# Gantry pick-and-place loader for wood panels

**Who and why**
- Small laminating shops feed their line by hand. Two people lift boards of up to 60 kg from a stack all shift.
- They need a fixed gantry loader that does this unattended.

**What it must do**
- Move panels of up to 2,440 × 1,220 mm and 60 kg, and down to 1,220 × 610 mm after resetting by hand.
- Deliver one panel every 25 s at any stack height, laid within ±2 mm.
- Empty a stack whose top is up to 1,500 mm above the floor; the last panel's top lies 350 mm above the floor.

**What it must fit**
- Roller conveyor: roller tops at 900 mm, 1,000 mm wide, centre 1,700 mm from the stack's centre. The panel's long side lies along the conveyor.
- Stacks come in by pallet truck at the end of the machine, through an opening of at least 2,700 mm wide and 1,700 mm high.
- Floor space 4.5 m along the transfer × 4.0 m across; ceiling 5.2 m.
- Machine mass up to 1,200 kg.
- Supply: 380 V three-phase, 2.7 kW; air at 6 bar.

**Surroundings and safety**
- Indoors, in wood dust, inside the line's fence.
- Control cabinet to IP54; stops to EN 60204-1.
- A power failure must not drop the panel or the lift. If air pressure falls, the panel is put down.

**Business**
- 30 machines a year.
- Works cost up to €14,000.
- Maker: a small steel fabrication and machine-building shop.
- No dies or moulds. The paint booth takes pieces up to 3.8 × 1.0 × 1.0 m.

## Design

**1. What the panel and the cycle ask**

I estimate 135 kg for the carriage, 87 kg for the mast and 44 kg for the cup frame. With a 60 kg panel, 326 kg travels: 3,200 N. The lift carries 191 kg, or 1,870 N. These masses are to be weighed.

The cycle allows 25 s. I take smooth moves that average 2/π of top speed, at 1.175 m/s across and 0.625 m/s vertically. The slowest cycle goes fully up each time: 2 × (2.3 s across + 4.0 s at the stack + 2.6 s at the conveyor) = 17.8 s. I allow about 2 s for gripping and release, which gives 20 s.

Three cases size the structure: normal acceleration of 2 m/s², an overrun at full speed, and a power cut in mid-lift.

**2. Unequal portals around stack and conveyor**

The stack enters through one end, so that portal is wide: post centres 3,200 mm apart, 3,000 mm clear between foot plates and 2,000 mm under the head. Behind the conveyor nothing passes. A second wide portal would add 1.88 m of head tube, about 50 kg, for no use. The narrow one has post centres 1,320 mm apart.

Posts are 150 × 150 × 5 mm tube and heads 150 × 200 × 5 mm. A 10 mm wall would add about 275 kg and break the mass limit. With some 4.1 kN at its middle, the wide head sags about 0.7 mm.

A welded wide portal, 3.35 × 2.2 m, would not enter the paint booth. Legs and heads are therefore separate weldments, joined by four M12 bolts a post. Feet reach 275 mm outward from the post but only 105 mm inward, where stack and conveyor need the floor.

**3. Two beams, with the mast between them**

A single 200 × 200 mm tube could carry the weight, but the mast would hang beside it. At 200 mm offset, 3,200 N puts a steady 640 N·m of twist into the end joints. Two 100 × 200 × 6 mm beams take the mast between them. Over 3,300 mm they sag 3,200 × 3,300³ / (48 × 210,000 × 34.7 × 10⁶) = 0.3 mm. Their depth also houses the control box.

Size 25 profile rails stand 580 mm apart on welded strips, which are milled after welding. Raw tube is not a rail seat.

**4. A rigid mast under a 5.2 m ceiling**

A two-stage telescope would be lower, but it needs a second set of guides and a transfer drive. The ceiling allows a rigid mast, and the cost aim decides for it. Its highest point, the energy chain's crest, is just under 4.6 m.

The mast is an 80 × 80 × 5 mm tube with a 160 × 12 mm rail plate. In an overrun, the mean deceleration is 1.175² / (2 × 0.05) = 13.8 m/s². With the mast fully down, that bends it with about 3.8 kN·m. Over a section modulus of some 46,500 mm³ this is 82 MPa, against a yield of 235 MPa.

**5. Two axes from one set of drive parts**

A broken belt would release the lift, so both axes use module 2 racks. They share the same 30-tooth pinion, slotted reducer plate and jack block, which saves part types.

- **Traverse:** 3.2 N·m × 8 × 0.96 / 0.03 m = 819 N. Accelerating about 375 kg, with the rotor's inertia included, needs 750 N.
- **Lift:** 4.8 N·m × 15 × 0.94 / 0.03 m = 2,256 N. Weight and acceleration alone need the same, and the rotor's inertia comes on top, so the motor goes above its rated torque for short moments. Peak torque is three times that, but the drive limits it to twice, to spare the pinion shaft.
- **Bearings:** rated lift force loads the shaft with 2,256 / cos 20° = 2,400 N; the reducer's bearings are rated 6,000 N.

An in-line lift drive would reach 415 mm from the mast's centre, but the guard's wall is at 240 mm. The lift reducer therefore turns the motor through a right angle.

**6. Overrun and power failure**

On the traverse, limit switches act 6 mm past the travel and shock absorbers at 10 mm. Buffers follow at 55 mm. The overrun holds 259 J, plus 819 N × 0.05 m = 41 J from the drive; the absorber takes 385 J. At peak torque the drive would add 123 J and leave only 3 J spare, so its limit has to be set to twice the rated torque: 259 + 82 = 341 J.

Both motors have spring-applied brakes. The lift's holds 8 × 15 / 0.03 = 4,000 N, 2.1 times the load. The traverse's gives 2,130 N and, once it grips, stops the carriage in about 0.12 m.

**7. Taking only the top panel**

Side clamps cannot take one board off a flush stack, so I use vacuum. Eight 125 mm cups form two circuits of four. At 0.4 bar one circuit holds 4 × π × 58.5² × 0.04 = 1,720 N, 2.9 times the panel's weight.

The hub is also the vacuum manifold, with a baffle between its two chambers. Stems have 25 mm of sprung stroke. They move inward in 100 mm steps, and the arms can be clamped elsewhere along the spines. Flow valves close any open cup down to a small bleed.

**8. Dust, cables and air**

The control box sits between the beams, with gaskets, a filter fan and bought modules only; a custom board is not worth its cost at 30 a year. Main switch, panel and air unit are on an outer post face, 980 to 1,680 mm above the floor.

One energy chain lies in a tray behind the rear beam. A second rises to the mast top, and its hoses run down inside the mast. Bistable valves keep the vacuum on when power fails.

**9. How each family is made**

- Frame tubes: sawn, welded and painted. Drill jigs are their only tooling.
- Gussets, flanges and lugs: laser-cut flat plate, tapped after welding where a thread matters.
- Rail and rack seats: milled on the welded bridge and mast, so stock is left on the strips.
- Carriage base and upright: laser-cut from 25 mm and milled on both sides to 20 mm.
- Guard, control box and tray: laser-cut and folded sheet.
- Bought: rails, racks, pinions, motors, reducers, absorbers, chains, cups, valves and control modules.

**10. Assembly and service**

1. Stand the legs; bolt on the heads, then the bridge.
2. Fit absorbers, braking resistor, traverse rails and rack.
3. Build the carriage round the mast on the bench. Pin the lift rack before its rails, because one rail covers the dowel holes.
4. Lower the carriage onto its blocks and screw it down from above.
5. Fit both drives and set their mesh with the jack screws.
6. Bolt on the cup frame from below.
7. Fit the control box, chains, cables and hoses, then the lid and guard.
8. Set home and limits; prove brakes and stops.

**11. Check against the brief**

The dust-tight braking resistor, squaring station, mast prop and platform asked for below are not yet in the model that follows, and hold up its release.

- Payload 60 kg: met by calculation; lift test to follow.
- Largest panel: met; it stays 75 mm clear of the narrow portal's posts at the end of travel.
- Smallest panel: met. The cups fit at ±200 and up to ±450 mm once the outer arms are unbolted and refitted. The panel sensor sits 560 mm from the centre, 50 mm inside the edge of a panel that ends at 610 mm; at 740 mm it would look past it.
- 25 s cycle: about 20 s calculated; gripping time to be tested.
- ±2 mm: not shown. The loader repeats any offset or skew of the panel on the stack, so a squaring station must be added; mast sway is to be tested too.
- Stack: met; cup faces travel from 280 to 1,940 mm above the floor.
- Conveyor: met; 1,900 mm of travel for 1,700 mm.
- Stack opening: met, 3,000 × 2,000 mm.
- Floor space: met, 4.00 × 3.47 m with controls. Ceiling: met, under 4.6 m.
- Mass: 970 kg estimated; to be weighed.
- Power: rated motor output and 24 V load total 2.6 kW before losses, so both motors at full load would exceed 2.7 kW. The PLC must run the axes in turn, as in the cycle above; supply draw to be measured. 380 V and 6 bar: met.
- IP54, EN 60204-1 stops, power and air failure: provided for; to be tested.
- Wood dust: missed at the braking resistor, which is not sealed.
- Paint booth: met; the bridge is 3.45 × 0.90 m. No dies or moulds: met.
- Cost: not costed; parts and shop hours must be totalled against €14,000 before release. Plain tube, the rigid mast, shared drive parts and bought modules serve it.

Weak spots I accept, save where a change is named:

- The racks run open in wood dust and need regular cleaning and grease.
- The braking resistor has a closed-top cover but is not sealed; dust must be kept off it. It must give way to a dust-tight one whose cut-out trips before settled dust can smoulder; that temperature has to be tested, and it may need more room.
- Full lift motor peak would load the pinion shaft with 7.2 kN, so the drive's torque limit is set to twice the rated torque: 2 × 2,400 = 4,800 N. A 12 N·m brake, dropping in on a moving lift, could load it with up to 6.4 kN, also above the rated 6,000 N; that is rare, but a broken shaft drops the lift. The 8 N·m brake puts 4,000 / cos 20° = 4.3 kN on the shaft, to be tested. A prop must be added for work under a raised mast.
- With one vacuum circuit lost, a panel may slide in a full-speed overrun. When a vacuum switch reports the loss, the PLC has to halve the traverse speed, which quarters the pull, and set the panel down; this is still to be programmed.
- Replacing the lift rack means removing a rail.
- The control box's lid lies 2.4 m above the floor, where steps would leave the fitter without a guardrail. A rolling platform with guardrails must come with the machine, at some extra cost.

design.py (build123d, millimetres) builds the pieces and their assembly, and ends with product, the parts list, where each made piece names the folder of its shop programs. Its other words: bodies: what moves as one, the first standing still; joins: how the copies of a body hold; joints: a tree, each at 0 in the pose drawn; loops: pins that close a linkage; couples: gears, screws, belts and cables; springs: their two ends; cables: drawn only; order: each copy with the way it comes from, and how far; show: about six seconds of the product at work; carries: the load of its use; yearly: how many are made in a year; spec: the ratings, loads, sizes and flows of such a product; drives: what moves each axis; tools: tool points with their payload; unit: two parts of one bought reducer or screw; tolerances: datums, sizes and fits that matter, by piece. Part 1 of 4:

FILE: design.py
"""Four-post gantry that loads wood panels: a carriage runs along a twin-beam bridge, and a mast with a vacuum cup frame rises through it."""
import math
from itertools import accumulate

from build123d import *


X, Y, Z = Vector(1, 0, 0), Vector(0, 1, 0), Vector(0, 0, 1)
SIDES = (-1, 1)
UP, DOWN = (Align.CENTER, Align.CENTER, Align.MIN), (Align.CENTER, Align.CENTER, Align.MAX)
CUT = Mode.SUBTRACT


def row(count, pitch, middle=0):
    return [middle + (k - (count - 1) / 2) * pitch for k in range(count)]


def four(dx, dy, x=0, y=0):
    return [(x + i * dx / 2, y + j * dy / 2) for i in SIDES for j in SIDES]


# ---- Threads: ISO metric coarse, and ISO 228 pipe threads as (diameter, pitch)
PITCH = {4: 0.7, 5: 0.8, 6: 1, 8: 1.25, 10: 1.5, 12: 1.75}
CLEAR = {4: 4.5, 5: 5.5, 6: 6.6, 8: 9, 10: 11, 12: 13.5}
G18, G14, G12 = (9.73, 0.907), (13.16, 1.337), (20.96, 1.814)
M12_FINE, M16_FINE, M20_FINE, M23_FINE, M36_FINE = (12, 1), (16, 1.5), (20, 1.5), (23, 1), (36, 1.5)
COUNTERBORE = {6: (11, 7), 10: (18, 11)}      # diameter and depth for cap screws
DOWEL_D, DOWEL_L, DOWEL_SLIP = 6, 24, 6.1      # m6 in H7 holes that are reamed through both pieces once they are screwed together; drawn size for size
CLINCH_D = 6.4
LEAD_IN = 0.5

# ---- Portals: the wide one stands over the stack, the narrow one behind the conveyor
PORTAL_X = 1650
SPAN = {-1: 3200, 1: 1320}
POST, POST_WALL = 150, 5      # wall
TUBE_CORNER = 1.5      # outer radius of EN 10210 tube, in walls
HEAD_Z, HEAD_H = 2000, 200
CAP_T = 3
FOOT_OUT, FOOT_IN, FOOT_W, FOOT_T = 350, 180, 200, 15
ANCHOR_D, ANCHORS = 18, [(x, 0) for x in (*row(3, 95, -225), 135)]      # for M16 anchors
GUSSET_T, GUSSET_H, GUSSET_LONG, GUSSET_SHORT, GUSSET_Y, GUSSET_TOE = 12, 135, 265, 75, 61, 5
FLANGE_L, FLANGE_T = 240, 12
FLANGE_BOLTS = four(198, 100)
FLANGE_WAY_D = 70      # vent and cable way
POST_L = HEAD_Z - 2 * FLANGE_T - FOOT_T
PAD_L, PAD_T = 840, 12
GROMMET_D, GROMMET_BORE = 50, 42      # an M23 plug passes
PANEL_Z, MAIN_SWITCH_Z, REGULATOR_Z, AIR_WAY_Z = 1400, 1680, 980, 1160      # on the rear left post
PANEL_CASE, MAIN_SWITCH_CASE, STOP_CASE = (120, 260, 50), (90, 170, 65), (76, 120, 50)      # width, height, depth
REGULATOR_OUT, REGULATOR_PORTS, AIR_KNOB, PRESSURE_SOCKET = 32, [(x, 28) for x in row(2, 112)], (26, 20), (-20, 16, 69)
REGULATOR_SCREWS = [(x, -30) for x in row(2, 112)]
PANEL_FRONT, SCREEN_Y = 12, 40
STOP_BUTTON_Y, STOP_BUTTON_D, STOP_BUTTON_DEEP = -70, 22, 26      # IEC 60947-5-1 mounting hole
HEAD_WAY = (20, 470)      # lines leave each head behind the bridge

# ---- Bridge
BRIDGE_W, BEAM_W, BEAM_H, BEAM_WALL = 720, 100, 200, 6      # wall
BRIDGE_END = PORTAL_X + POST / 2
BEAM_L = 2 * (BRIDGE_END - BEAM_W)
BEAM_Y = (BRIDGE_W - BEAM_W) / 2
BRIDGE_Z = HEAD_Z + HEAD_H + PAD_T
BRIDGE_TOP = BRIDGE_Z + BEAM_H
LUG_L, LUG_W, LUG_T, LUG_INNER_Y = 130, 48, 15, 170
LUG_BOLTS = [(x, 28) for x in row(2, 84)]
INLET_X, INLET_Y, INLET_W, INLET_H, INLET_T = -1708, -296, 80, 58, 6
INLET_AIR, INLET_MAINS = (-19, 38), (19, 38)

# ---- Size 25 profile rails and narrow blocks (HGR25, HGH25CA)
RAIL_W, RAIL_H, RAIL_PITCH, RAIL_SINK = 23, 22, 60, 9
BLOCK_W, BLOCK_L, BLOCK_H, BLOCK_THREAD = 48, 84, 40, 8
BLOCK_SCREWS = four(35, 35)

# ---- Hardened catalogue racks and pinions, greased
MODULE, TEETH, PRESSURE_ANGLE, BACKLASH = 2, 30, 20, 0.15
TOOTH_PITCH, PINION_R = math.pi * MODULE, MODULE * TEETH / 2
RACK, RACK_HOLE_PITCH, RACK_HOLE_Y, RACK_SINK, RACK_DOWEL_DEEP = 24, 120, -14, 6.5, 7.5
LONG_RACK, SHORT_RACK = (344, 18), (306, 16)      # teeth, holes
PINION_FACE, PINION_L, PINION_HUB, PINION_SPACER_L = 25, 43, 50, 16
SHAFT_D, SHAFT_COLLAR, SHAFT_L = 32, 12, 70      # collar and tip from the reducer's face
KEY_W, KEY_H, KEY_L, KEY_SINK, KEYWAY_TO = 10, 8, 50, 5, 19.3      # DIN 6885 key
END_WASHER_D, END_WASHER_T = 46, 5
SPACER_BORE, SPACER_NOTCH, SPACER_NOTCH_R = SHAFT_D + 0.2, 16, 3.5      # the notch passes over the key

# ---- Traverse
POSE_X, TRAVEL_X = 195, (-1010, 890)      # a 1220 mm panel ends 75 mm short of the narrow portal
MID_X = sum(TRAVEL_X) / 2
RAIL_Y, TRAVERSE_RAIL_L, TRAVERSE_HOLES, BLOCK_X = 290, 2460, 41, 175
STRIP_L, STRIP_W, RACK_STRIP_W, STRIP_STOCK, STRIP_T, SHOULDER_H = 2440, 40, 70, 15, 10, 3      # milled on the welded bridge
SEAT_Z = BRIDGE_TOP + STRIP_T
TRAVERSE_PINION = (135, -208)      # on the carriage
TRAVERSE_RACK = (MID_X + TRAVERSE_PINION[0], TRAVERSE_PINION[1] - PINION_R)
SHOULDER_Y = (RAIL_W / 2, RAIL_Y + TRAVERSE_RACK[1] + MODULE - RACK)
STOP_L, STOP_H, STOP_TOP, STOP_TOE, STOP_T = 68, 72, 14, 20, 20
# Past each end of the travel the carriage meets a limit switch, a shock absorber, and last the buffers on the end stops.
ABSORBER_AFTER, BUFFER_AFTER = 10, 55
ABSORBER_Y, ABSORBER_Z, ABSORBER_L, ABSORBER_STROKE, ABSORBER_BUTTON, ABSORBER_NUT = 165, 2372, 120, 50, 19, 10      # between the beams
ABSORBER_BRACKET_T, ABSORBER_BRACKET_H, ABSORBER_BOSS, ABSORBER_NOSE = 20, 120, 35, 20
STRIKER_X, STRIKER_L, STRIKER_W, STRIKER_H = 160, 80, 30, 110      # under the carriage
STRIKER_SCREWS = row(2, 50)
BUFFER, LIFT_BUFFER, BUFFER_STUD = (25, 20, 6), (40, 30, 8), 10      # diameter, height, thread

# ---- Guard
GUARD_L, GUARD_W, GUARD_H, GUARD_Z, SHEET_T = 480, 640, 465, 2455, 1.5
SLOT_L, SLOT_W, SLOT_PITCH = 80, 10, 102
SLOT_ROWS, SHORT_SIDE_SLOTS, LONG_SIDE_SLOTS = row(10, 29, 292), 4, 6
GUARD_LAP, GUARD_LAP_FROM = 28, 30
GUARD_SEAM = [(GUARD_L / 2 - 17, z) for z in row(3, 198, 250)]
GUARD_NOTCHES, GUARD_NOTCH_H = ((-166, -40), (75, 206)), 75      # cable ways at the rear

# ---- Carriage, inside the guard
PLATE_STOCK, PLATE_T, BRACKET_T, RIB_T = 25, 20, 16, 20      # base, upright and bracket are milled flat on both sides
BASE_L, BASE_W = GUARD_L - 2 * SHEET_T, GUARD_W - 2 * SHEET_T
BASE_Z = SEAT_Z + BLOCK_H
DECK = BASE_Z + PLATE_T
MAST, MAST_WALL, RAIL_PLATE_W, RAIL_PLATE_T, SEAT_CUT = 80, 5, 160, 12, 2      # the seats are milled on the welded mast
LAND_X = MAST / 2 + RAIL_PLATE_T
LIFT_SEAT_X, RACK_SEAT_X = LAND_X - SEAT_CUT, MAST / 2 + SEAT_CUT
UPRIGHT_X = LIFT_SEAT_X + BLOCK_H
UPRIGHT_W, UPRIGHT_TAIL_W, UPRIGHT_Z = 220, 180, (2316, 2730)      # its buffers meet the sinking mast 30 mm past the travel, and the rising one at 18, so that the cup frame stays clear of the bridge
OPENING_X, OPENING_W = (-52, UPRIGHT_X + PLATE_T + 1), 190
LIFT_RAIL_Y, LIFT_BLOCK_Z = 62, (2375, 2685)
LIFT_BUFFERS = row(2, 70)
LIFT_PINION = (112, DECK + 100)      # y, z
LAND_W, RACK_BACK_Y = 2 * LIFT_RAIL_Y - RAIL_W, LIFT_PINION[0] - PINION_R + MODULE - RACK
REDUCER_PLATE_L, REDUCER_PLATE_W, REDUCER_PLATE_T, MESH_SLOT = 184, 124, 12, 4
REDUCER_PLATE_SCREWS = four(154, 80)
PINION_WINDOW = 96
HOOD_Y, HOOD_H, HOOD_DEEP, HOOD_FOOT, HOOD_LIP, HOOD_T = (-25, 50), 104, 65, 22, 15, 2      # about each pinion
HOOD_SCREWS, HOOD_FRAME_W, HOOD_FRAME_T = [(20, z) for z in row(2, 128)], 112, 8      # the frame leaves no finger's room above the traverse rack
LIFT_FACE_X = RACK_SEAT_X - 1 - PINION_L - SHAFT_COLLAR      # the teeth lie at the middle of the shaft
BRACKET_X, BRACKET_Y, BRACKET_H = LIFT_FACE_X + REDUCER_PLATE_T, (53, 200), 200
BRACKET_SCREWS, BRACKET_DOWEL = (115, 178), 135
RIB_L, RIB_H, RIB_TOP, RIB_TOE = 120, 200, 30, 35
RIBS = [(UPRIGHT_X + PLATE_T, -96), (UPRIGHT_X + PLATE_T, 96), (BRACKET_X + BRACKET_T, 190)]
RIB_FOOT_SCREWS, RIB_FOOT_DOWEL, RIB_BACK_SCREWS, RIB_BACK_DOWEL = (36, 100), 68, (32, 170), 56
EDGE_THREAD, DOWEL_DEEP, DOWEL_IN = 21, 10, 8.5
BASE_CLAMPS, UPRIGHT_CLAMPS = four(400, 100) + [(0, y) for y in row(2, 520)], four(110, 180, 0, 48)      # holes that hold them on the mill
RIB_CLAMPS, RAIL_PLATE_CLAMPS = [(75, 50), (25, 135)], row(6, 330)
JACK_L, JACK_W, JACK_H, JACK_Y, JACK_AXIS = 56, 16, 16, 74, 8
JACK_SCREWS = row(2, 36)
GUARD_SCREWS = [(s * BASE_L / 2, y, s * X) for s in SIDES for y in row(3, 190)] + [(x, s * BASE_W / 2, s * Y) for s in SIDES for x in (-215, 45)]
SWITCH_GAP, SWITCH_L, SWITCH_THREAD = 2, 70, 66      # the gap is set on the thread and locked by the nut
TRAVERSE_SWITCHES = [(55, 240), (115, 240), (85, 215)]      # x, y: two limits and home
LIFT_SWITCHES = [(14, 2540), (14, 2620), (-14, 2570)]      # y, z
DOG_L, DOG_TONGUE, DOG_LEAD = 65, 45, 6
CARRIER_X, CARRIER_Y, CARRIER_T = (135, 200), (236, 488), 6
CARRIER_SCREWS = [(150, 250), (185, 250), (175, 290)]
CHAIN_POST_W, CHAIN_POST_T, CHAIN_POST_FOOT, CHAIN_POST_BACK = 80, 6, 62, 110      # it backs the first two links
CHAIN_POST_SCREWS = [(x, 290) for x in row(2, 44)]
VALVES, JUNCTION = (-90, 212), (180, 170)
VALVE_H, VALVE_SOCKETS = 66, [(x, -20) for x in row(2, 32)]
UNIT_SCREWS = row(2, 100)      # valve block, ejectors and junction boxes
JUNCTION_PORTS, JUNCTION_H = [(x, y) for x in row(4, 21) for y in row(2, 32)], 42
TRUNK_SOCKET = (-84, 28)      # x, z

# ---- Servo motors (110 frame) and reducers (size 120)
MOTOR_W, MOTOR_PILOT, MOTOR_SHAFT, MOTOR_SHAFT_L, MOTOR_FLANGE = 110, 95, 19, 55, 12
MOTOR_SCREWS = four(130 / math.sqrt(2), 130 / math.sqrt(2))
TRAVERSE_STACK, LIFT_STACK, BRAKE_L, ENCODER_L = 135, 165, 60, 40
REDUCER_D, REDUCER_PILOT, REDUCER_PILOT_H = 120, 90, 8
OUTPUT_BEARING, OUTPUT_BEARINGS_Z, SEAL_T = (40, 68, 19), (0, 25), 7      # two 32008 tapered roller bearings, back to back
REDUCER_SCREWS = four(108 / math.sqrt(2), 108 / math.sqrt(2))
INLINE_L, BEVEL_Z, BEVEL_NECK = 136, 142, 136
TRAVERSE_RATIO, PLANET_RATIO, BEVEL_RATIO = 8, 5, 3
TRAVERSE_SPEED, LIFT_SPEED, ACCELERATION = 1175, 625, 2000      # mm and seconds; the speeds at 3000 rpm
SOCKET_OUT, SOCKET_L, PLUG_L = 69, 27, 30
BRAKE_CODING, ENCODER_CODING = 80, 120      # degrees by which the key is turned: each of a motor's three plugs fits its own socket only

# ---- Mast
LIFT_TRAVEL = 1660
MAST_TOP, FALL_STOP_T, MAST_CAP_T = 4470, 20, 12
TOOL_Z, TOOL_FLANGE, TOOL_FLANGE_T = 2256, 200, 12
TOOL_BOLTS, TOOL_DOWELS = four(160, 160), [(-80, 0), (0, 80)]
MAST_Z = TOOL_Z + TOOL_FLANGE_T
MAST_L = MAST_TOP - FALL_STOP_T - MAST_CAP_T - MAST_Z
MAST_REACH = UPRIGHT_X + (PLATE_T + LIFT_BUFFER[0]) / 2      # flange and fall stop reach over the buffers
LIFT_RAIL_L, LIFT_HOLES, LIFT_RAIL_Z, LIFT_RACK_Z = 2140, 36, 3360, 3420
MAST_TOP_SCREWS, MAST_WAY_D = four(38, 120), 50
MAST_WAY_Z = 2310      # two ways face each other, so that a finger leads the lines out
FORK_T, FORK_RIM, FORK_TIP, CHAIN_REST, HOSE_LANE = 3, 22, (147, 4552), (120, 4537), 16
PIN_D, PIN_HEAD_D, PIN_HEAD_T, PIN_GRIP, PIN_L, CLIP_D, CLIP_GROOVE = 10, 16, 3, 80.5, 85, 8, 1.05      # DIN 6799 groove

# ---- Energy chains, 25 high inside; stops inside the links let them bend one way only
LINK, LINK_H, LINK_PLATE, LINK_PLAY, LINK_BEND = 50, 36, 4, 0.2, 38
LIFT_CHAIN_W, LIFT_LINKS, LIFT_LEAN, CREST_PINS = 57, 42, 13, 4
LIFT_ANCHOR, LIFT_TOP_Z = (241, 2798), 4510      # the upper end stands upright over the mast's bore
TOP_END_T, TOP_END_SCREWS = 4, [(x, -39) for x in row(2, 36)]
TRAVERSE_CHAIN_W, TRAVERSE_LINKS, TRAVERSE_CHAIN_R, CHAIN_Y, CHAIN_PIN_X = 89, 29, 100, 432, 200
END_L, END_DROP, END_FLOOR = 60, 20, 3
END_SCREWS = [(-42, y) for y in row(2, 36)]
CHAIN_TOP_Z = DECK + CARRIER_T + END_DROP
CHAIN_LOW_Z = CHAIN_TOP_Z - 2 * TRAVERSE_CHAIN_R
TRAY_L, TRAY_W, TRAY_H, TRAY_T = 1350, 122, 40, 2
TRAY_Z = CHAIN_LOW_Z - END_DROP - TRAY_T
TRAY_BRACKET, TRAY_BRACKET_T, TRAY_BRACKET_L, TRAY_BRACKETS = 40, 4, 135, row(5, 600, MID_X)

# ---- Cup frame: the hub is the manifold of two vacuum circuits, the inner cups below its baffle and the outer ones above.
HUB, HUB_WALL, HUB_Z = 100, 5, 2005
BAFFLE_PLAY = 0.2      # a side, in the raw bore; the baffle is tacked against one wall and its seam closes the rest
HUB_L = TOOL_Z - TOOL_FLANGE_T - HUB_Z - CAP_T
SPINE_W, SPINE_H, SPINE_WALL, SPINE_L, SPINE_Z = 80, 40, 5, 950, 2140
PORT_X, PORT_Z, HOSE_RISE = 22, 42, 6
HUB_PORTS = [(i * PORT_X, j * HUB / 2, SPINE_Z + k * PORT_Z, j * Y) for k in SIDES for j in SIDES for i in SIDES] + [(HUB / 2, s * PORT_X, SPINE_Z + s * PORT_Z, X) for s in SIDES]
ARM, ARM_WALL, ARM_L, ARMS = 40, 2, 900, row(4, 600)
ARM_Z = SPINE_Z - (SPINE_H + ARM) / 2
CLAMP_L, CLAMP_W, CLAMP_T, CLAMP_BOLTS = 118, 78, 8, four(91, 51)      # tightened to 6 N m
CUP_X, CUP_D, CUP_Z, CUP_H, STEM_STROKE, STEM_HOLE = 400, 125, 1940, 36, 25, 20.5
STEM_SEATS = [s * (CUP_X - 100 * k) for s in SIDES for k in range(4)]      # the stems move inward for narrow boards
STEM_BODY, STEM_SPRING = 32, 62      # the spring as fitted; it is 72 long when free
STEM_HEAD_D, STEM_HEAD_H, ELBOW_H = 18, 16, 12
EJECTOR_Y, EJECTOR_H, EJECTOR_SOCKET = 170, 45, 28
HAND_JUNCTION_Y, PHOTO_EYE_Y, SENSOR_HOLE = 600, 560, 12.5      # the eye looks down 50 mm inside the end of a 1220 mm panel
STACK_BRACKET_T, STACK_BRACKET_W, STACK_BRACKET_X, STACK_BRACKET_H, STACK_SWITCH_H = 4, 36, 34, 56, 40
FITTING_L, FLOW_VALVE_L, HOSE_CLIP_T, HOSE_CLIPS = 22, 36, 3, (500, 795)

# ---- Control box, sealed to IP54 and sunk between the beams
BOX_X, BOX_L, BOX_W, BOX_H, BOX_RIM = -1373, 394, 470, 190, 20
BOX_SCREWS = four(320, 416)
BOX_CARRIER_L, BOX_CARRIER_W, BOX_CARRIER_T = 640, 40, 8
SPACER_D, SPACER_H = 14, 10
GEAR_PLATE_L, GEAR_PLATE_W, GEAR_PLATE_T = 348, 444, 5
GEAR_Z = SHEET_T + SPACER_H + GEAR_PLATE_T
GASKET_T, GASKET_FITTED, GLAND_PLATE_W, GLAND_PLATE_T = 3, 2, 476, 4
GLAND_Z = BOX_H + GASKET_FITTED + GLAND_PLATE_T
HATCH, LID, LID_Y, LID_Z = 300, 348, -55, GLAND_Z + GASKET_FITTED
LID_SCREWS = [(x, LID_Y + y) for x in row(3, 162) for y in row(3, 162) if x or y]
GLAND_PLATE_SCREWS = [(x, y) for x in row(2, 369) for y in row(3, 215)]
GLANDS, LINE_SOCKETS = [(-160 + 12 * k, 205 - 30 * (k % 3)) for k in range(11)], [(x, 190) for x in row(2, 35, 15)]
DIN_X, DIN_L, DIN_H, DIN_SCREWS = -120, 400, 7.5, row(3, 160)      # EN 60715 top-hat rail, 35 wide
MODULES = {"24 V supply": (40, 100), "PLC": (90, 75), "Safety relay": (23, 100), "Brake relay": (16, 70),
           "Contactor": (45, 86), "Breaker": (54, 72), "Terminals": (50, 46)}      # width, height
MODULE_ROW = ["24 V supply", "PLC", "Safety relay", "Brake relay", "Brake relay", "Breaker", "Contactor", "Contactor", "Terminals"]
MODULE_Y = [end - MODULES[name][0] / 2 - 194 for name, end in zip(MODULE_ROW, accumulate(MODULES[name][0] + 1 for name in MODULE_ROW))]
SERVO_L, SERVO_W, SERVO_H, SERVO_Y = 172, 170, 60, row(2, 200)
SERVO_SCREWS, SERVO_PLUGS = four(100, 183, 80), row(5, 32)
DIN_SEATS, SERVO_SEATS, EARTH_STUD = [(DIN_X, y) for y in DIN_SCREWS], [(x, y + v) for y in SERVO_Y for x, v in SERVO_SCREWS], (-50, 205)
GEAR_SCREWS = [*DIN_SEATS, *SERVO_SEATS, EARTH_STUD]
LID_EARTH, GLAND_PLATE_EARTH, WALL_EARTH, TIE_EARTH = (-20, 60), (90, 170), (165, 110), (BEAM_W / 2, -100, 70)
VENT_Y, VENT_Z, VENT, VENT_FRAME, FAN_DEEP, FILTER_DEEP = 110, 130, 92, 107, 50, 16      # in the wall toward the mast; the mats are changed from outside
WALL_GLAND = (-205, 100)      # y, z
CABLE_RISE = 60      # over the rear beam

# ---- Braking resistor, on spacers inside the front beam, over the bare floor between stack and conveyor
RESISTOR_L, RESISTOR_W, RESISTOR_H = 485, 107, 50
COVER_L, COVER_W, COVER_H, COVER_FOOT = 540, 132, 72, 20
RESISTOR_SCREWS, COVER_SCREWS = four(467, 80), four(400, 155)


# ---------------------------------------------------------------- Features
def at(x=0, y=0, z=0, up=Z, right=None):
    """A place, with the piece's z along up and its x along right."""
    return Location(Plane((x, y, z), x_dir=right if right is not None else Y if abs(up.X) > 0.9 else X, z_dir=up))


def on(spots, z):
    return [(x, y, z) for x, y in spots]


def drill(mouths, d, depth, up=Z):
    with Locations(*[at(*mouth, up=up) for mouth in mouths]):
        Cylinder(d / 2, depth, align=DOWN, mode=CUT)


def drill_blind(mouths, d, depth, up=Z):
    """A hole that ends in the point of a 118 degree drill."""
    drill(mouths, d, depth, up)
    with Locations(*[at(*(Vector(mouth) - up * depth), up=-up) for mouth in mouths]):
        Cone(d / 2, 0, 0.3 * d, align=UP, mode=CUT)


def core(m):
    return round(m - PITCH[m] + 0.01, 1)


def tap_blind(mouths, m, depth, up=Z):
    drill_blind(mouths, core(m), depth + 3 * PITCH[m], up)
    drill(mouths, m, depth, up)


def lead_in(mouths, d, up=Z, size=LEAD_IN):
    with Locations(*[at(*mouth, up=up) for mouth in mouths]):
        Cone(d / 2, d / 2 + size, size, align=DOWN, mode=CUT)


def counterbore(spots, thickness, m=6):
    drill(on(spots, thickness), CLEAR[m], thickness)
    drill(on(spots, thickness), *COUNTERBORE[m])


def circles(spots, d):
    with Locations(*spots):
        Circle(d / 2, mode=CUT)


def span(xs, ys, radius=0, mode=Mode.ADD):
    """A rectangle from xs[0] to xs[1] and ys[0] to ys[1]."""
    with Locations((sum(xs) / 2, sum(ys) / 2)):
        if radius:
            RectangleRounded(xs[1] - xs[0], ys[1] - ys[0], radius, mode=mode)
        else:
            Rectangle(xs[1] - xs[0], ys[1] - ys[0], mode=mode)


def about(width):
    return -width / 2, width / 2


def tube_section(w, h, wall, plane=Plane.XY):
    with BuildSketch(plane) as section:
        RectangleRounded(w, h, TUBE_CORNER * wall)
        RectangleRounded(w - 2 * wall, h - 2 * wall, (TUBE_CORNER - 1) * wall, mode=CUT)
    return section.sketch


def profile(points, plane=Plane.XZ):
    with BuildSketch(plane) as section:
        Polygon(*points, align=None)
    return section.sketch


def folded(points, t, plane):
    """The section of a bent sheet that lies to the left of the line through points; its inside radius is 1.5 t from 3 mm, else t."""
    inside = 1.5 * t if t >= 3 else t
    line = [Vector(p) for p in points]
    lefts = [Z.cross((b - a).normalized()) for a, b in zip(line, line[1:])]
    pairs = list(zip(lefts[:1] + lefts, lefts + lefts[-1:]))
    other = [p + (a + b) * (t / (1 + a.dot(b))) for p, (a, b) in zip(line, pairs)]
    with BuildSketch(plane) as section:
        Polygon(*line, *other[::-1], align=None)
        for p, q, (a, b) in list(zip(line, other, pairs))[1:-1]:
            outer, inner = (p, q) if a.cross(b).Z > 0 else (q, p)
            fillet(section.vertices().sort_by_distance(inner)[0], inside)
            fillet(section.vertices().sort_by_distance(outer)[0], inside + t)
    return section.sketch


def case_screws(case):
    return four(case[0] - 30, case[1] - 18)


def rack_screws(count, middle=0):
    return row(count, RACK_HOLE_PITCH, middle)


def rack_dowels(count, middle=0):
    return row(2, (count - 2) * RACK_HOLE_PITCH, middle)


TRAVERSE_RAIL_HOLES = row(TRAVERSE_HOLES, RAIL_PITCH, MID_X)
TRAVERSE_RACK_HOLES, TRAVERSE_RACK_DOWELS = ([(x, TRAVERSE_RACK[1] + RACK_HOLE_Y) for x in spots(LONG_RACK[1], TRAVERSE_RACK[0])] for spots in (rack_screws, rack_dowels))
LIFT_RAIL_HOLES = [(s * LIFT_RAIL_Y, z) for s in SIDES for z in row(LIFT_HOLES, RAIL_PITCH, LIFT_RAIL_Z)]
LIFT_RACK_HOLES, LIFT_RACK_DOWELS = ([(LIFT_PINION[0] - PINION_R + RACK_HOLE_Y, z) for z in spots(SHORT_RACK[1], LIFT_RACK_Z)] for spots in (rack_screws, rack_dowels))
TRAVERSE_BLOCKS = [(i * BLOCK_X, s * RAIL_Y) for s in SIDES for i in SIDES]
LIFT_BLOCKS = [(s * LIFT_RAIL_Y, z - DECK) for s in SIDES for z in LIFT_BLOCK_Z]
BASE_BLOCK_SCREWS = [(x + u, y + v) for x, y in TRAVERSE_BLOCKS for u, v in BLOCK_SCREWS]
UPRIGHT_BLOCK_SCREWS = [(x + u, y + v) for x, y in LIFT_BLOCKS for u, v in BLOCK_SCREWS]
BASE_RIB_SCREWS = [(x + u, y) for x, y in RIBS for u in RIB_FOOT_SCREWS]
BASE_BRACKET_SCREWS = [(BRACKET_X + BRACKET_T / 2, y) for y in BRACKET_SCREWS]
BASE_STRIKER_SCREWS = [(STRIKER_X + x, ABSORBER_Y) for x in STRIKER_SCREWS]
BASE_DOWELS = [(x + RIB_FOOT_DOWEL, y) for x, y in RIBS] + [(BRACKET_X + BRACKET_T / 2, BRACKET_DOWEL)]
BASE_UNIT_SCREWS = [(VALVES[0] + u, VALVES[1]) for u in UNIT_SCREWS] + [(JUNCTION[0], JUNCTION[1] + u) for u in UNIT_SCREWS]
BASE_HOOD_SCREWS = [(TRAVERSE_PINION[0] + x, TRAVERSE_PINION[1] + y) for y, x in HOOD_SCREWS]
BUFFER_Z = BASE_Z + PLATE_T / 2
# Mouths of the holes in the two posts that carry controls, by diameter
PANEL_POST_HOLES = {5: [(x, POST / 2, z + v - FOOT_T) for case, z in ((PANEL_CASE, PANEL_Z), (MAIN_SWITCH_CASE, MAIN_SWITCH_Z)) for x, v in case_screws(case)],
                    6: [(x, POST / 2, REGULATOR_Z + v - FOOT_T) for x, v in REGULATOR_SCREWS],
                    GROMMET_D: [(0, POST / 2, z - FOOT_T) for z in (AIR_WAY_Z, PANEL_Z, MAIN_SWITCH_Z)]}
STOP_POST_HOLES = {5: [(-POST / 2, y, PANEL_Z + v - FOOT_T) for y, v in case_screws(STOP_CASE)], GROMMET_D: [(-POST / 2, 0, PANEL_Z - FOOT_T)]}
HEAD_WAYS = {side: (HEAD_WAY[0], -side * HEAD_WAY[1], HEAD_H / 2) for side in SIDES}
# The lugs of one bridge end, about the middle of its head tube, with +x toward the other portal
LUGS = [Location((0, s * BRIDGE_W / 2, 0), 90 - 90 * s) for s in SIDES] + [Location((BEAM_W - POST / 2, s * LUG_INNER_Y, 0), -90) for s in SIDES]
SEAT_BOLTS = [tuple((lug * Pos(x, y)).position)[:2] for lug in LUGS for x, y in LUG_BOLTS]
LEAN = Vector(0, math.sin(math.radians(LIFT_LEAN)), math.cos(math.radians(LIFT_LEAN)))
LIFT_CHAIN_END = at(0, *LIFT_ANCHOR, up=X.cross(LEAN), right=LEAN)


def drive_seat(place):
    """The pinion's window, and the tapped holes for a reducer plate and its jack block."""
    with Locations(place):
        RectangleRounded(PINION_WINDOW, PINION_WINDOW, 8, mode=CUT)
        circles(REDUCER_PLATE_SCREWS, 8)
        circles([(x, JACK_Y) for x in JACK_SCREWS], 6)


# ---------------------------------------------------------------- Portals
def make_post():
    with BuildPart() as post:
        extrude(tube_section(POST, POST, POST_WALL), POST_L)
    return post.part


def drilled_post(holes, face):
    with BuildPart() as post:
        extrude(tube_section(POST, POST, POST_WALL), POST_L)
        for d, mouths in holes.items():
            drill(mouths, d, POST_WALL, face)
    return post.part


def make_panel_post():
    return drilled_post(PANEL_POST_HOLES, Y)


def make_stop_post():
    return drilled_post(STOP_POST_HOLES, -X)


def make_foot_plate():
    with BuildPart() as foot:
        with BuildSketch():
            span((-FOOT_OUT, FOOT_IN), about(FOOT_W), 4)
            circles([*ANCHORS, (0, 0)], ANCHOR_D)      # the middle one drains the post
        extrude(amount=FOOT_T)
    return foot.part


def gusset(length):
    with BuildPart() as plate:
        with BuildSketch():
            Polygon((0, 0), (length, 0), (length, GUSSET_TOE), (GUSSET_TOE, GUSSET_H), (0, GUSSET_H), align=None)
        extrude(amount=GUSSET_T)
    return plate.part


def make_long_gusset():
    return gusset(GUSSET_LONG)


def make_short_gusset():
    return gusset(GUSSET_SHORT)


def make_post_flange():
    with BuildPart() as flange:
        with BuildSketch():
            RectangleRounded(FLANGE_L, POST, 4)
            circles(FLANGE_BOLTS, CLEAR[12])
            circles([(0, 0)], FLANGE_WAY_D)
        extrude(amount=FLANGE_T)
    return flange.part


def head_tube(side):
    with BuildPart() as head:
        extrude(tube_section(POST, HEAD_H, POST_WALL, Plane.XZ), (SPAN[side] + POST) / 2 - CAP_T, both=True)
        drill(on(SEAT_BOLTS, HEAD_H / 2), CLEAR[12], POST_WALL)      # room for the bolts' tips
        drill([(0, y, -HEAD_H / 2) for y in about(SPAN[side])], GROMMET_D, POST_WALL, -Z)
        drill([HEAD_WAYS[side]], GROMMET_D, POST_WALL)
    return head.part


def make_long_head():
    return head_tube(-1)


def make_short_head():
    return head_tube(1)


def cap(w, h, wall):
    with BuildPart() as plate:
        with BuildSketch():
            RectangleRounded(w, h, TUBE_CORNER * wall)
        extrude(amount=CAP_T)
    return plate.part


def make_head_cap():
    return cap(POST, HEAD_H, POST_WALL)


def make_seat_pad():
    with BuildPart() as pad:
        with BuildSketch():
            RectangleRounded(POST, PAD_L, 4)
            circles(SEAT_BOLTS, 12)
        extrude(amount=PAD_T)
    return pad.part


# ---------------------------------------------------------------- Bridge
def beam(side):
    with BuildPart() as tube:
        extrude(tube_section(BEAM_W, BEAM_H, BEAM_WALL, Plane.YZ), BEAM_L / 2, both=True)
        drill([(x, side * (RAIL_Y - BEAM_Y), BEAM_H / 2) for x in TRAVERSE_RAIL_HOLES], 6, BEAM_WALL)      # tapped with the strip
        if side < 0:
            drill([(MID_X + x, BEAM_W / 2, z) for x, z in RESISTOR_SCREWS], 6, BEAM_WALL, Y)
            drill([(MID_X + x, BEAM_W / 2, z) for x, z in COVER_SCREWS], 5, BEAM_WALL, Y)
    return tube.part


def make_front_beam():
    return beam(-1)


def make_rear_beam():
    return beam(1)


def make_end_tie():
    with BuildPart() as tie:
        extrude(tube_section(BEAM_W, BEAM_H, BEAM_WALL, Plane.XZ), BRIDGE_W / 2 - CAP_T, both=True)
        drill([(BEAM_W / 2, s * BEAM_Y, 0) for s in SIDES], 10, BEAM_WALL, X)      # vents into the beams
        drill([TIE_EARTH], 5, BEAM_WALL, X)      # earth screw
    return tie.part


def make_tie_cap():
    return cap(BEAM_W, BEAM_H, BEAM_WALL)


def make_bridge_lug():
    with BuildPart() as lug:
        with BuildSketch():
            span(about(LUG_L), (0, LUG_W), 3)
            circles(LUG_BOLTS, CLEAR[12])
        extrude(amount=LUG_T)
    return lug.part


def make_rail_strip():
    with BuildPart() as strip:
        with BuildSketch():
            Rectangle(STRIP_L, STRIP_W)
            circles([(x - MID_X, 0) for x in TRAVERSE_RAIL_HOLES], 6)
        extrude(amount=STRIP_T)
    return strip.part


def make_rack_strip():
    with BuildPart() as strip:
        with BuildSketch():
            span(about(STRIP_L), (-STRIP_W / 2, RACK_STRIP_W - STRIP_W / 2))
            circles([(x - MID_X, 0) for x in TRAVERSE_RAIL_HOLES] + [(x - MID_X, y + RAIL_Y) for x, y in TRAVERSE_RACK_HOLES], 6)
            circles([(x - MID_X, y + RAIL_Y) for x, y in TRAVERSE_RACK_DOWELS], DOWEL_D)
        extrude(amount=STRIP_T)
        with BuildSketch(Plane.XY.offset(STRIP_T)):
            span(about(STRIP_L), SHOULDER_Y)      # the master rail and the rack bear on its flanks
        extrude(amount=SHOULDER_H)
    return strip.part


def make_end_stop():
    with BuildPart() as stop:
        with BuildSketch():
            Polygon((0, 0), (STOP_L, 0), (STOP_L, STOP_TOE), (STOP_TOP, STOP_H), (0, STOP_H), align=None)
        extrude(amount=STOP_T)
        tap_blind([(0, BUFFER_Z - BRIDGE_TOP, STOP_T / 2)], BUFFER[2], BUFFER_STUD + 2, -X)
    return stop.part


def make_absorber_bracket():
    r, root = ABSORBER_BOSS, BEAM_Y - BEAM_W / 2 - ABSORBER_Y
    with BuildPart() as bracket:
        with BuildSketch():
            Polygon((-r, -r), (r, -r), (root, r - ABSORBER_BRACKET_H), (root, r), (-r, r), align=None)
            fillet(vertices().sort_by(Axis.X)[:3], 12)
            circles([(0, 0)], M36_FINE[0] + 1)
        extrude(amount=ABSORBER_BRACKET_T / 2, both=True)
    return bracket.part


def dog(back):
    """A switch cam: its short edge trips a limit switch at y = 0, its tongue the home switch beside it."""
    with BuildPart() as cam:
        with BuildSketch():
            Polygon((-DOG_L, -38), (DOG_TONGUE, -38), (DOG_TONGUE, -15), (0, -15), (0, back), (-DOG_L, back), align=None)
            fillet(vertices(), 3)
        extrude(amount=STRIP_T / 2, both=True)
    return cam.part


def make_traverse_dog():
    return dog(RAIL_Y - STRIP_W / 2 - TRAVERSE_SWITCHES[0][1])


def make_lift_dog():
    return dog(12)


def make_inlet_plate():
    with BuildPart() as plate:
        with BuildSketch():
            span(about(INLET_W), (0, INLET_H))
            fillet(vertices().group_by(Axis.Y)[-1], 18)
            circles([INLET_AIR], G12[0])
            circles([INLET_MAINS], M20_FINE[0])
        extrude(amount=INLET_T)
    return plate.part


def make_chain_tray():
    half = TRAY_W / 2
    with BuildPart() as tray:
        extrude(folded([(-half, TRAY_H), (-half, 0), (half, 0), (half, TRAY_H)], TRAY_T, Plane.YZ), TRAY_L / 2, both=True)
        drill([(CHAIN_PIN_X + x - TRAY_L / 2, y, TRAY_T) for x, y in END_SCREWS], CLEAR[5], TRAY_T)
    return tray.part


def make_tray_bracket():
    with BuildPart() as angle:
        with BuildSketch():
            span((0, TRAY_BRACKET), (0, TRAY_BRACKET_T))
            span((0, TRAY_BRACKET_T), (0, TRAY_BRACKET))
        extrude(amount=TRAY_BRACKET_L)
    return angle.part


def make_resistor_cover():
    """Its closed top keeps dust off the resistor; air passes through the slots and the open ends."""
    half = COVER_W / 2
    hat = [(half + COVER_FOOT, SHEET_T), (half, SHEET_T), (half, COVER_H)]
    with BuildPart() as cover:
        extrude(folded(hat + [(-y, z) for y, z in hat[::-1]], SHEET_T, Plane.YZ), COVER_L / 2, both=True)
        drill(on(COVER_SCREWS, SHEET_T), CLEAR[5], SHEET_T)
        with BuildSketch(Plane.XY.offset(COVER_H)):
            with GridLocations(SLOT_PITCH, 20, 5, 6):
                SlotOverall(SLOT_L, SLOT_W)
        extrude(amount=-SHEET_T, mode=CUT)
    return cover.part


# ---------------------------------------------------------------- Racks and pinions
def rack(teeth, holes):
    flank = math.tan(math.radians(PRESSURE_ANGLE))
    tip, root, end = TOOTH_PITCH / 4 - MODULE * flank, TOOTH_PITCH / 4 + 1.25 * MODULE * flank, teeth * TOOTH_PITCH / 2
    tooth = [(root, -1.25 * MODULE), (tip, MODULE), (-tip, MODULE), (-root, -1.25 * MODULE)]
    with BuildPart() as bar:
        with BuildSketch():
            Polygon((-end, -1.25 * MODULE), (-end, MODULE - RACK), (end, MODULE - RACK), (end, -1.25 * MODULE),
                    *[(x + u, v) for x in row(teeth, -TOOTH_PITCH) for u, v in tooth], align=None)
        extrude(amount=RACK)
        drill([(x, RACK_HOLE_Y, RACK) for x in rack_screws(holes)], CLEAR[6], RACK)
        drill([(x, RACK_HOLE_Y, RACK) for x in rack_screws(holes)], COUNTERBORE[6][0], RACK_SINK)
        drill([(x, RACK_HOLE_Y, RACK) for x in rack_dowels(holes)], DOWEL_D, RACK)
    return bar.part


def make_traverse_rack():
    return rack(*LONG_RACK)


def make_lift_rack():
    return rack(*SHORT_RACK)


def make_pinion():
    base_r = PINION_R * math.cos(math.radians(PRESSURE_ANGLE))
    root_r, tip_r = PINION_R - 1.25 * MODULE, PINION_R + MODULE

    def involute(r):
        angle = math.acos(min(base_r / r, 1))
        return math.tan(angle) - angle

    def flank(tooth, side, r):
        angle = 2 * math.pi * tooth / TEETH + side * ((TOOTH_PITCH / 2 - BACKLASH) / (2 * PINION_R) + involute(PINION_R) - involute(r))
        return r * math.cos(angle), r * math.sin(angle)

    with BuildPart() as pinion:
        with BuildSketch():
            with BuildLine():
                for k in range(TEETH):
                    for s in SIDES:
                        Line(flank(k, s, root_r), flank(k, s, base_r))
                        ThreePointArc(flank(k, s, base_r), flank(k, s, PINION_R), flank(k, s, tip_r))
                    RadiusArc(flank(k, -1, tip_r), flank(k, 1, tip_r), -tip_r)
                    RadiusArc(flank(k, 1, root_r), flank(k + 1, -1, root_r), -root_r)
            make_face()
        extrude(amount=PINION_FACE)
        Cylinder(PINION_HUB / 2, PINION_L, align=UP)
        chamfer(edges().group_by(Axis.Z)[-1], 1)
        fillet(edges().filter_by(lambda e: abs(e.length - math.pi * PINION_HUB) < 0.01).sort_by(Axis.Z)[0], 0.8)
        drill([(0, 0, PINION_L)], SHAFT_D, PINION_L)
        lead_in([(0, 0, PINION_L)], SHAFT_D, size=1)
        Box(KEYWAY_TO, KEY_W, PINION_L, align=(Align.MIN, Align.CENTER, Align.MIN), mode=CUT)
    return pinion.part


def ring(bore, outside, height, edge=0):
    with BuildPart() as part:
        Cylinder(outside / 2, height, align=UP)
        if edge:
            chamfer(edges().group_by(Axis.Z)[-1], edge)
        drill([(0, 0, height)], bore, height)
    return part.part


def make_end_washer():
    return ring(CLEAR[12], END_WASHER_D, END_WASHER_T, LEAD_IN)


def make_pinion_spacer():
    with BuildPart() as spacer:
        add(ring(SPACER_BORE, END_WASHER_D, PINION_SPACER_L, LEAD_IN))
        lead_in([(0, 0, PINION_SPACER_L)], SPACER_BORE)
        with BuildSketch():
            span((0, KEYWAY_TO), about(SPACER_NOTCH), SPACER_NOTCH_R)
        extrude(amount=PINION_SPACER_L, mode=CUT)
    return spacer.part


# ---------------------------------------------------------------- Carriage
def make_carriage_base():
    with BuildPart() as base:
        with BuildSketch():
            RectangleRounded(BASE_L, BASE_W, 5)
            span(OPENING_X, about(OPENING_W), 5, CUT)
            drive_seat(Location(TRAVERSE_PINION))
            circles(BASE_RIB_SCREWS, CLEAR[10])
            circles(BASE_BRACKET_SCREWS, CLEAR[8])
            circles(BASE_CLAMPS, CLEAR[6])
            circles(BASE_DOWELS, DOWEL_D)
            circles(CARRIER_SCREWS + CHAIN_POST_SCREWS, 6)
            circles(BASE_UNIT_SCREWS + BASE_HOOD_SCREWS, 5)
            circles(TRAVERSE_SWITCHES, M12_FINE[0])
        extrude(amount=PLATE_T)
        counterbore(BASE_BLOCK_SCREWS, PLATE_T)
        counterbore(BASE_STRIKER_SCREWS, PLATE_T, 10)
        for x, y, out in GUARD_SCREWS:
            tap_blind([(x, y, PLATE_T / 2)], 5, 10, out)
    return base.part


def make_upright():
    low, high = (z - DECK for z in UPRIGHT_Z)
    with BuildPart() as upright:
        with BuildSketch():
            span(about(UPRIGHT_W), (1, high), 3)
            span(about(UPRIGHT_TAIL_W), (low, 10), 3)
            circles([(y, z) for _, y in RIBS[:2] for z in RIB_BACK_SCREWS], CLEAR[10])
            circles(UPRIGHT_CLAMPS, CLEAR[6])
            circles([(y, RIB_BACK_DOWEL) for _, y in RIBS[:2]], DOWEL_D)
            circles([(y, z - DECK) for y, z in LIFT_SWITCHES], M12_FINE[0])
        extrude(amount=PLATE_T)
        counterbore(UPRIGHT_BLOCK_SCREWS, PLATE_T)
        for z, out in ((low, -Y), (high, Y)):
            tap_blind([(y, z, PLATE_T / 2) for y in LIFT_BUFFERS], LIFT_BUFFER[2], BUFFER_STUD + 2, out)
    return upright.part


def make_rib():
    with BuildPart() as rib:
        with BuildSketch():
            Polygon((0, 0), (RIB_L, 0), (RIB_L, RIB_TOE), (RIB_TOP, RIB_H), (0, RIB_H), align=None)
        extrude(amount=RIB_T)
        drill(on(RIB_CLAMPS, RIB_T), CLEAR[6], RIB_T)
        tap_blind([(x, 0, RIB_T / 2) for x in RIB_FOOT_SCREWS], 10, EDGE_THREAD, -Y)
        tap_blind([(0, y, RIB_T / 2) for y in RIB_BACK_SCREWS], 10, EDGE_THREAD, -X)
        drill_blind([(RIB_FOOT_DOWEL, 0, RIB_T / 2)], DOWEL_D, DOWEL_DEEP, -Y)
        drill_blind([(0, RIB_BACK_DOWEL, RIB_T / 2)], DOWEL_D, DOWEL_DEEP, -X)
    return rib.part


def make_lift_bracket():
    with BuildPart() as bracket:
        with BuildSketch():
            span(BRACKET_Y, (0, BRACKET_H))
            drive_seat(Location((LIFT_PINION[0], LIFT_PINION[1] - DECK, 0), -90))
            circles([(RIBS[2][1], z) for z in RIB_BACK_SCREWS], CLEAR[10])
            circles([(RIBS[2][1], RIB_BACK_DOWEL)], DOWEL_D)
            circles([(LIFT_PINION[0] + y, LIFT_PINION[1] - DECK + z) for y, z in HOOD_SCREWS], 5)
        extrude(amount=BRACKET_T)
        tap_blind([(y, 0, BRACKET_T / 2) for y in BRACKET_SCREWS], 8, EDGE_THREAD, -Y)
        drill_blind([(BRACKET_DOWEL, 0, BRACKET_T / 2)], DOWEL_D, DOWEL_DEEP, -Y)
    return bracket.part


def make_striker():
    with BuildPart() as striker:
        Box(STRIKER_L, STRIKER_W, STRIKER_H, align=DOWN)
        tap_blind([(x, 0, 0) for x in STRIKER_SCREWS], 10, EDGE_THREAD)
    return striker.part


def make_hood_frame():
    with BuildPart() as frame:
        with BuildSketch():
            RectangleRounded(HOOD_FRAME_W, HOOD_H + 2 * HOOD_FOOT + 6, 5)
            RectangleRounded(PINION_WINDOW, PINION_WINDOW, 8, mode=CUT)
            circles(HOOD_SCREWS, 7)
        extrude(amount=HOOD_FRAME_T)
    return frame.part


def make_pinion_hood():
    half, (near, far) = HOOD_H / 2, HOOD_Y
    hat = [(half + HOOD_FOOT, HOOD_T), (half, HOOD_T), (half, HOOD_DEEP)]
    with BuildPart() as hood:
        extrude(folded(hat + [(-y, z) for y, z in hat[::-1]], HOOD_T, Plane.YZ.offset(near)), far - near - 6, dir=X)
        extrude(folded([(far, 4), (far, HOOD_DEEP), (near, HOOD_DEEP)], HOOD_T, Plane.XZ), half - 6, both=True)
        with BuildSketch(Plane.XY.offset(HOOD_DEEP)):      # reliefs beside the lip, which leaves no finger's room under the rack
            span((near, near + 6), about(HOOD_H - 14))
        extrude(amount=-HOOD_T, mode=CUT)
        extrude(folded([(0, HOOD_DEEP), (near, HOOD_DEEP), (near, HOOD_DEEP - HOOD_LIP)], HOOD_T, Plane.XZ), half - 10, both=True)
        drill(on(HOOD_SCREWS, HOOD_T), CLEAR[5], HOOD_T)
    return hood.part


def make_reducer_plate():
    with BuildPart() as plate:
        with BuildSketch():
            RectangleRounded(REDUCER_PLATE_L, REDUCER_PLATE_W, 6)
            circles([(0, 0)], REDUCER_PILOT)
            circles(REDUCER_SCREWS, CLEAR[8])
            with Locations(*REDUCER_PLATE_SCREWS):
                SlotCenterToCenter(MESH_SLOT, CLEAR[8], rotation=90, mode=CUT)
        extrude(amount=REDUCER_PLATE_T)
        lead_in([(0, 0, REDUCER_PLATE_T)], REDUCER_PILOT)
    return plate.part


def make_jack_block():
    with BuildPart() as block:
        Box(JACK_L, JACK_W, JACK_H, align=UP)
        drill([(x, 0, JACK_H) for x in JACK_SCREWS], CLEAR[6], JACK_H)
        drill([(0, JACK_W / 2, JACK_AXIS)], 8, JACK_W, Y)
    return block.part


def slots(columns):
    with Locations(*[(u, z) for u in row(columns, SLOT_PITCH) for z in SLOT_ROWS]):
        SlotOverall(SLOT_L, SLOT_W)


def make_guard():
    x, y = GUARD_L / 2, GUARD_W / 2
    with BuildPart() as guard:
        extrude(folded([(x, y), (-x, y), (-x, -y), (x, -y)], SHEET_T, Plane.XY), GUARD_H, dir=Z)
        with BuildSketch(Plane.XZ):
            slots(SHORT_SIDE_SLOTS)
            with Locations(*GUARD_SEAM):
                Circle(CLEAR[5] / 2)
        extrude(amount=y, both=True, mode=CUT)
        with BuildSketch(Plane.YZ.offset(-x)):
            slots(LONG_SIDE_SLOTS)
        extrude(amount=SHEET_T, mode=CUT)
        with BuildSketch(Plane.XZ.offset(-y)):
            for notch in GUARD_NOTCHES:
                span(notch, about(2 * GUARD_NOTCH_H), 10)
        extrude(amount=SHEET_T, mode=CUT)
        for u, v, out in GUARD_SCREWS:
            if out != X:
                drill([Vector(u, v, BASE_Z + PLATE_T / 2 - GUARD_Z) + out * SHEET_T], CLEAR[5], SHEET_T, out)
    return guard.part


def make_guard_back():
    x, y = GUARD_L / 2, BASE_W / 2
    with BuildPart() as back:
        extrude(folded([(x - GUARD_LAP, -y), (x, -y), (x, y), (x - GUARD_LAP, y)], SHEET_T, Plane.XY.offset(GUARD_LAP_FROM)), GUARD_H - GUARD_LAP_FROM, dir=Z)
        with Locations((x - SHEET_T / 2, 0, 0)):
            Box(SHEET_T, BASE_W - 10, GUARD_LAP_FROM, align=UP)
        with BuildSketch(Plane.YZ.offset(x)):
            slots(LONG_SIDE_SLOTS)
        extrude(amount=-SHEET_T, mode=CUT)
        drill([(x, v, BASE_Z + PLATE_T / 2 - GUARD_Z) for _, v, out in GUARD_SCREWS if out == X], CLEAR[5], SHEET_T, X)
        drill([(u, y, z) for u, z in GUARD_SEAM], CLINCH_D, BASE_W, Y)
    return back.part


def make_chain_carrier():
    with BuildPart() as carrier:
        with BuildSketch():
            span(CARRIER_X, CARRIER_Y, 5)
            circles(CARRIER_SCREWS, CLEAR[6])
            circles([(CHAIN_PIN_X + x, CHAIN_Y + y) for x, y in END_SCREWS], 5)
        extrude(amount=CARRIER_T)
    return carrier.part

def make_chain_post():
    seat = Pos(0, 0, -DECK) * LIFT_CHAIN_END * Pos(0, 0, -END_DROP)
    top, knee = ((seat * Pos(x, 0)).position for x in (CHAIN_POST_BACK, -END_L - 15))
    with BuildPart() as post:
        extrude(folded([(top.Y, top.Z), (knee.Y, knee.Z), (knee.Y, 0), (knee.Y + CHAIN_POST_FOOT, 0)], CHAIN_POST_T, Plane.YZ), CHAIN_POST_W / 2, both=True)
        drill(on(CHAIN_POST_SCREWS, CHAIN_POST_T), CLEAR[6], CHAIN_POST_T)
        drill([(seat * Pos(x, y)).position for x, y in END_SCREWS], 5, CHAIN_POST_T + 1, X.cross(LEAN))
    return post.part


# ---------------------------------------------------------------- Mast
def make_mast_tube():
    with BuildPart() as tube:
        extrude(tube_section(MAST, MAST, MAST_WALL), MAST_L)
        drill([(0, MAST / 2, MAST_WAY_Z - MAST_Z)], GROMMET_D, MAST, Y)
    return tube.part


def make_rail_plate():
    with BuildPart() as plate:
        with BuildSketch():
            span(about(RAIL_PLATE_W), (0, MAST_L))
            circles([(y, z - MAST_Z) for y, z in LIFT_RAIL_HOLES + LIFT_RACK_HOLES], 6)
            circles([(y, z - MAST_Z) for y, z in LIFT_RACK_DOWELS], DOWEL_D)
            circles([(0, MAST_L / 2 + z) for z in RAIL_PLATE_CLAMPS], CLEAR[6])
        extrude(amount=RAIL_PLATE_T)
        with BuildSketch(Plane.XY.offset(RAIL_PLATE_T)):      # the rails' seats, each with a shoulder
            span(about(RAIL_PLATE_W), (0, MAST_L))
            span(about(LAND_W), (0, MAST_L), mode=CUT)
        extrude(amount=-SEAT_CUT, mode=CUT)
        with BuildSketch():      # the rack's
            span((RACK_BACK_Y, RAIL_PLATE_W / 2), (0, MAST_L))
        extrude(amount=SEAT_CUT, mode=CUT)
    return plate.part


def make_mast_flange():
    with BuildPart() as flange:
        with BuildSketch():
            span((-TOOL_FLANGE / 2, MAST_REACH), about(TOOL_FLANGE), 10)
            circles(TOOL_BOLTS, 12)
            circles(TOOL_DOWELS, DOWEL_D)
        extrude(amount=TOOL_FLANGE_T)
    return flange.part


def make_mast_cap():
    with BuildPart() as plate:
        with BuildSketch():
            span((-MAST / 2, LAND_X), about(RAIL_PLATE_W), 3)
            circles(MAST_TOP_SCREWS, 8)
            circles([(0, 0)], MAST_WAY_D)
        extrude(amount=MAST_CAP_T)
    return plate.part


def make_fall_stop():
    with BuildPart() as plate:
        with BuildSketch():
            span((-MAST / 2, MAST_REACH), about(RAIL_PLATE_W), 3)
            circles(MAST_TOP_SCREWS, CLEAR[8])
            circles(TOP_END_SCREWS, 5)
            circles([(0, 0)], MAST_WAY_D)
        extrude(amount=FALL_STOP_T)
    return plate.part


FORK_IN = LIFT_CHAIN_W / 2 + 2 * (LINK_PLATE + LINK_PLAY) + 0.2


def make_chain_fork():
    """Its cheeks guide the chain over the mast's top."""
    half, end = FORK_IN + FORK_T, RAIL_PLATE_W / 2
    y, z = FORK_TIP[0], FORK_TIP[1] - MAST_TOP
    with BuildPart() as fork:
        extrude(folded([(-half, FORK_RIM), (-half, 0), (half, 0), (half, FORK_RIM)], FORK_T, Plane.XZ), end, both=True)
        with BuildSketch(Plane.YZ.offset(FORK_IN), Plane.YZ.offset(-half)):
            Polygon((0, FORK_RIM), (end, FORK_RIM), (y + 18, z - 8), (y + 18, z + 18), (y - 10, z + 18), align=None)
            fillet(vertices().sort_by(Axis.Y)[2:], 14)
            circles([(CHAIN_REST[0], CHAIN_REST[1] - MAST_TOP)], PIN_D + 0.3)
        extrude(amount=FORK_T)
        drill(on(MAST_TOP_SCREWS, FORK_T), CLEAR[8], FORK_T)
        drill(on(TOP_END_SCREWS, FORK_T), CLEAR[5], FORK_T)
        drill([(0, 0, FORK_T)], MAST_WAY_D - 2, FORK_T)
    return fork.part


def make_rest_pin():
    with BuildPart() as pin:
        Cylinder(PIN_HEAD_D / 2, PIN_HEAD_T, align=DOWN)
        Cylinder(PIN_D / 2, PIN_L, align=UP)
        chamfer(edges().group_by(Axis.Z)[-1], LEAD_IN)
        with BuildSketch(Plane.XZ):
            span((CLIP_D / 2, PIN_D), (PIN_GRIP, PIN_GRIP + CLIP_GROOVE))
        revolve(mode=CUT)
    return pin.part


# ---------------------------------------------------------------- Cup frame
def make_hub():
    with BuildPart() as hub:
        extrude(tube_section(HUB, HUB, HUB_WALL), HUB_L)
        for x, y, z, out in HUB_PORTS:
            drill([(x, y, z - HUB_Z - CAP_T)], G14[0], HUB_WALL, out)
    return hub.part


def make_hub_floor():
    return cap(HUB, HUB, HUB_WALL)


def make_hub_baffle():
    side = HUB - 2 * (HUB_WALL + BAFFLE_PLAY)
    with BuildPart() as baffle:
        with BuildSketch():
            RectangleRounded(side, side, HUB_WALL - BAFFLE_PLAY)
        extrude(amount=CAP_T)
    return baffle.part


def make_hub_flange():
    with BuildPart() as flange:
        with BuildSketch():
            RectangleRounded(TOOL_FLANGE, TOOL_FLANGE, 10)
            circles(TOOL_BOLTS, CLEAR[12])
            circles(TOOL_DOWELS, DOWEL_SLIP)
        extrude(amount=TOOL_FLANGE_T)
    return flange.part


def make_spine():
    with BuildPart() as spine:
        extrude(tube_section(SPINE_W, SPINE_H, SPINE_WALL, Plane.XZ.offset(-HUB / 2)), SPINE_L, dir=Y)
        drill([(SPINE_W / 2, y + u, 0) for y in (EJECTOR_Y, HAND_JUNCTION_Y) for u in UNIT_SCREWS], 5, SPINE_WALL, X)
        drill([(0, PHOTO_EYE_Y, SPINE_H / 2)], SENSOR_HOLE, SPINE_H)
        drill([(0, y, SPINE_H / 2) for y in HOSE_CLIPS], 5, SPINE_H)      # both walls: the second spine lies turned over
    return spine.part


def make_cross_arm():
    with BuildPart() as arm:
        extrude(tube_section(ARM, ARM, ARM_WALL, Plane.YZ), ARM_L / 2, both=True)
        drill([(x, 0, ARM / 2) for x in STEM_SEATS], STEM_HOLE, ARM)
    return arm.part


def make_clamp_plate():
    with BuildPart() as plate:
        with BuildSketch():
            RectangleRounded(CLAMP_L, CLAMP_W, 8)
            circles(CLAMP_BOLTS, CLEAR[8])
        extrude(amount=CLAMP_T)
    return plate.part


def make_stack_bracket():
    with BuildPart() as bracket:
        extrude(folded([(-20, 0), (STACK_BRACKET_X, 0), (STACK_BRACKET_X, STACK_BRACKET_H)], STACK_BRACKET_T, Plane.XZ), STACK_BRACKET_W / 2, both=True)
        drill([(0, 0, STACK_BRACKET_T)], STEM_HOLE, STACK_BRACKET_T)
        drill([(STACK_BRACKET_X, 0, STACK_SWITCH_H)], SENSOR_HOLE, STACK_BRACKET_T, X)
    return bracket.part


# ---------------------------------------------------------------- Control box
def make_box_carrier():
    with BuildPart() as bar:
        Box(BOX_CARRIER_W, BOX_CARRIER_L, BOX_CARRIER_T, align=UP)
        drill([(0, y, BOX_CARRIER_T) for _, y in BOX_SCREWS[:2]], 6, BOX_CARRIER_T)
    return bar.part
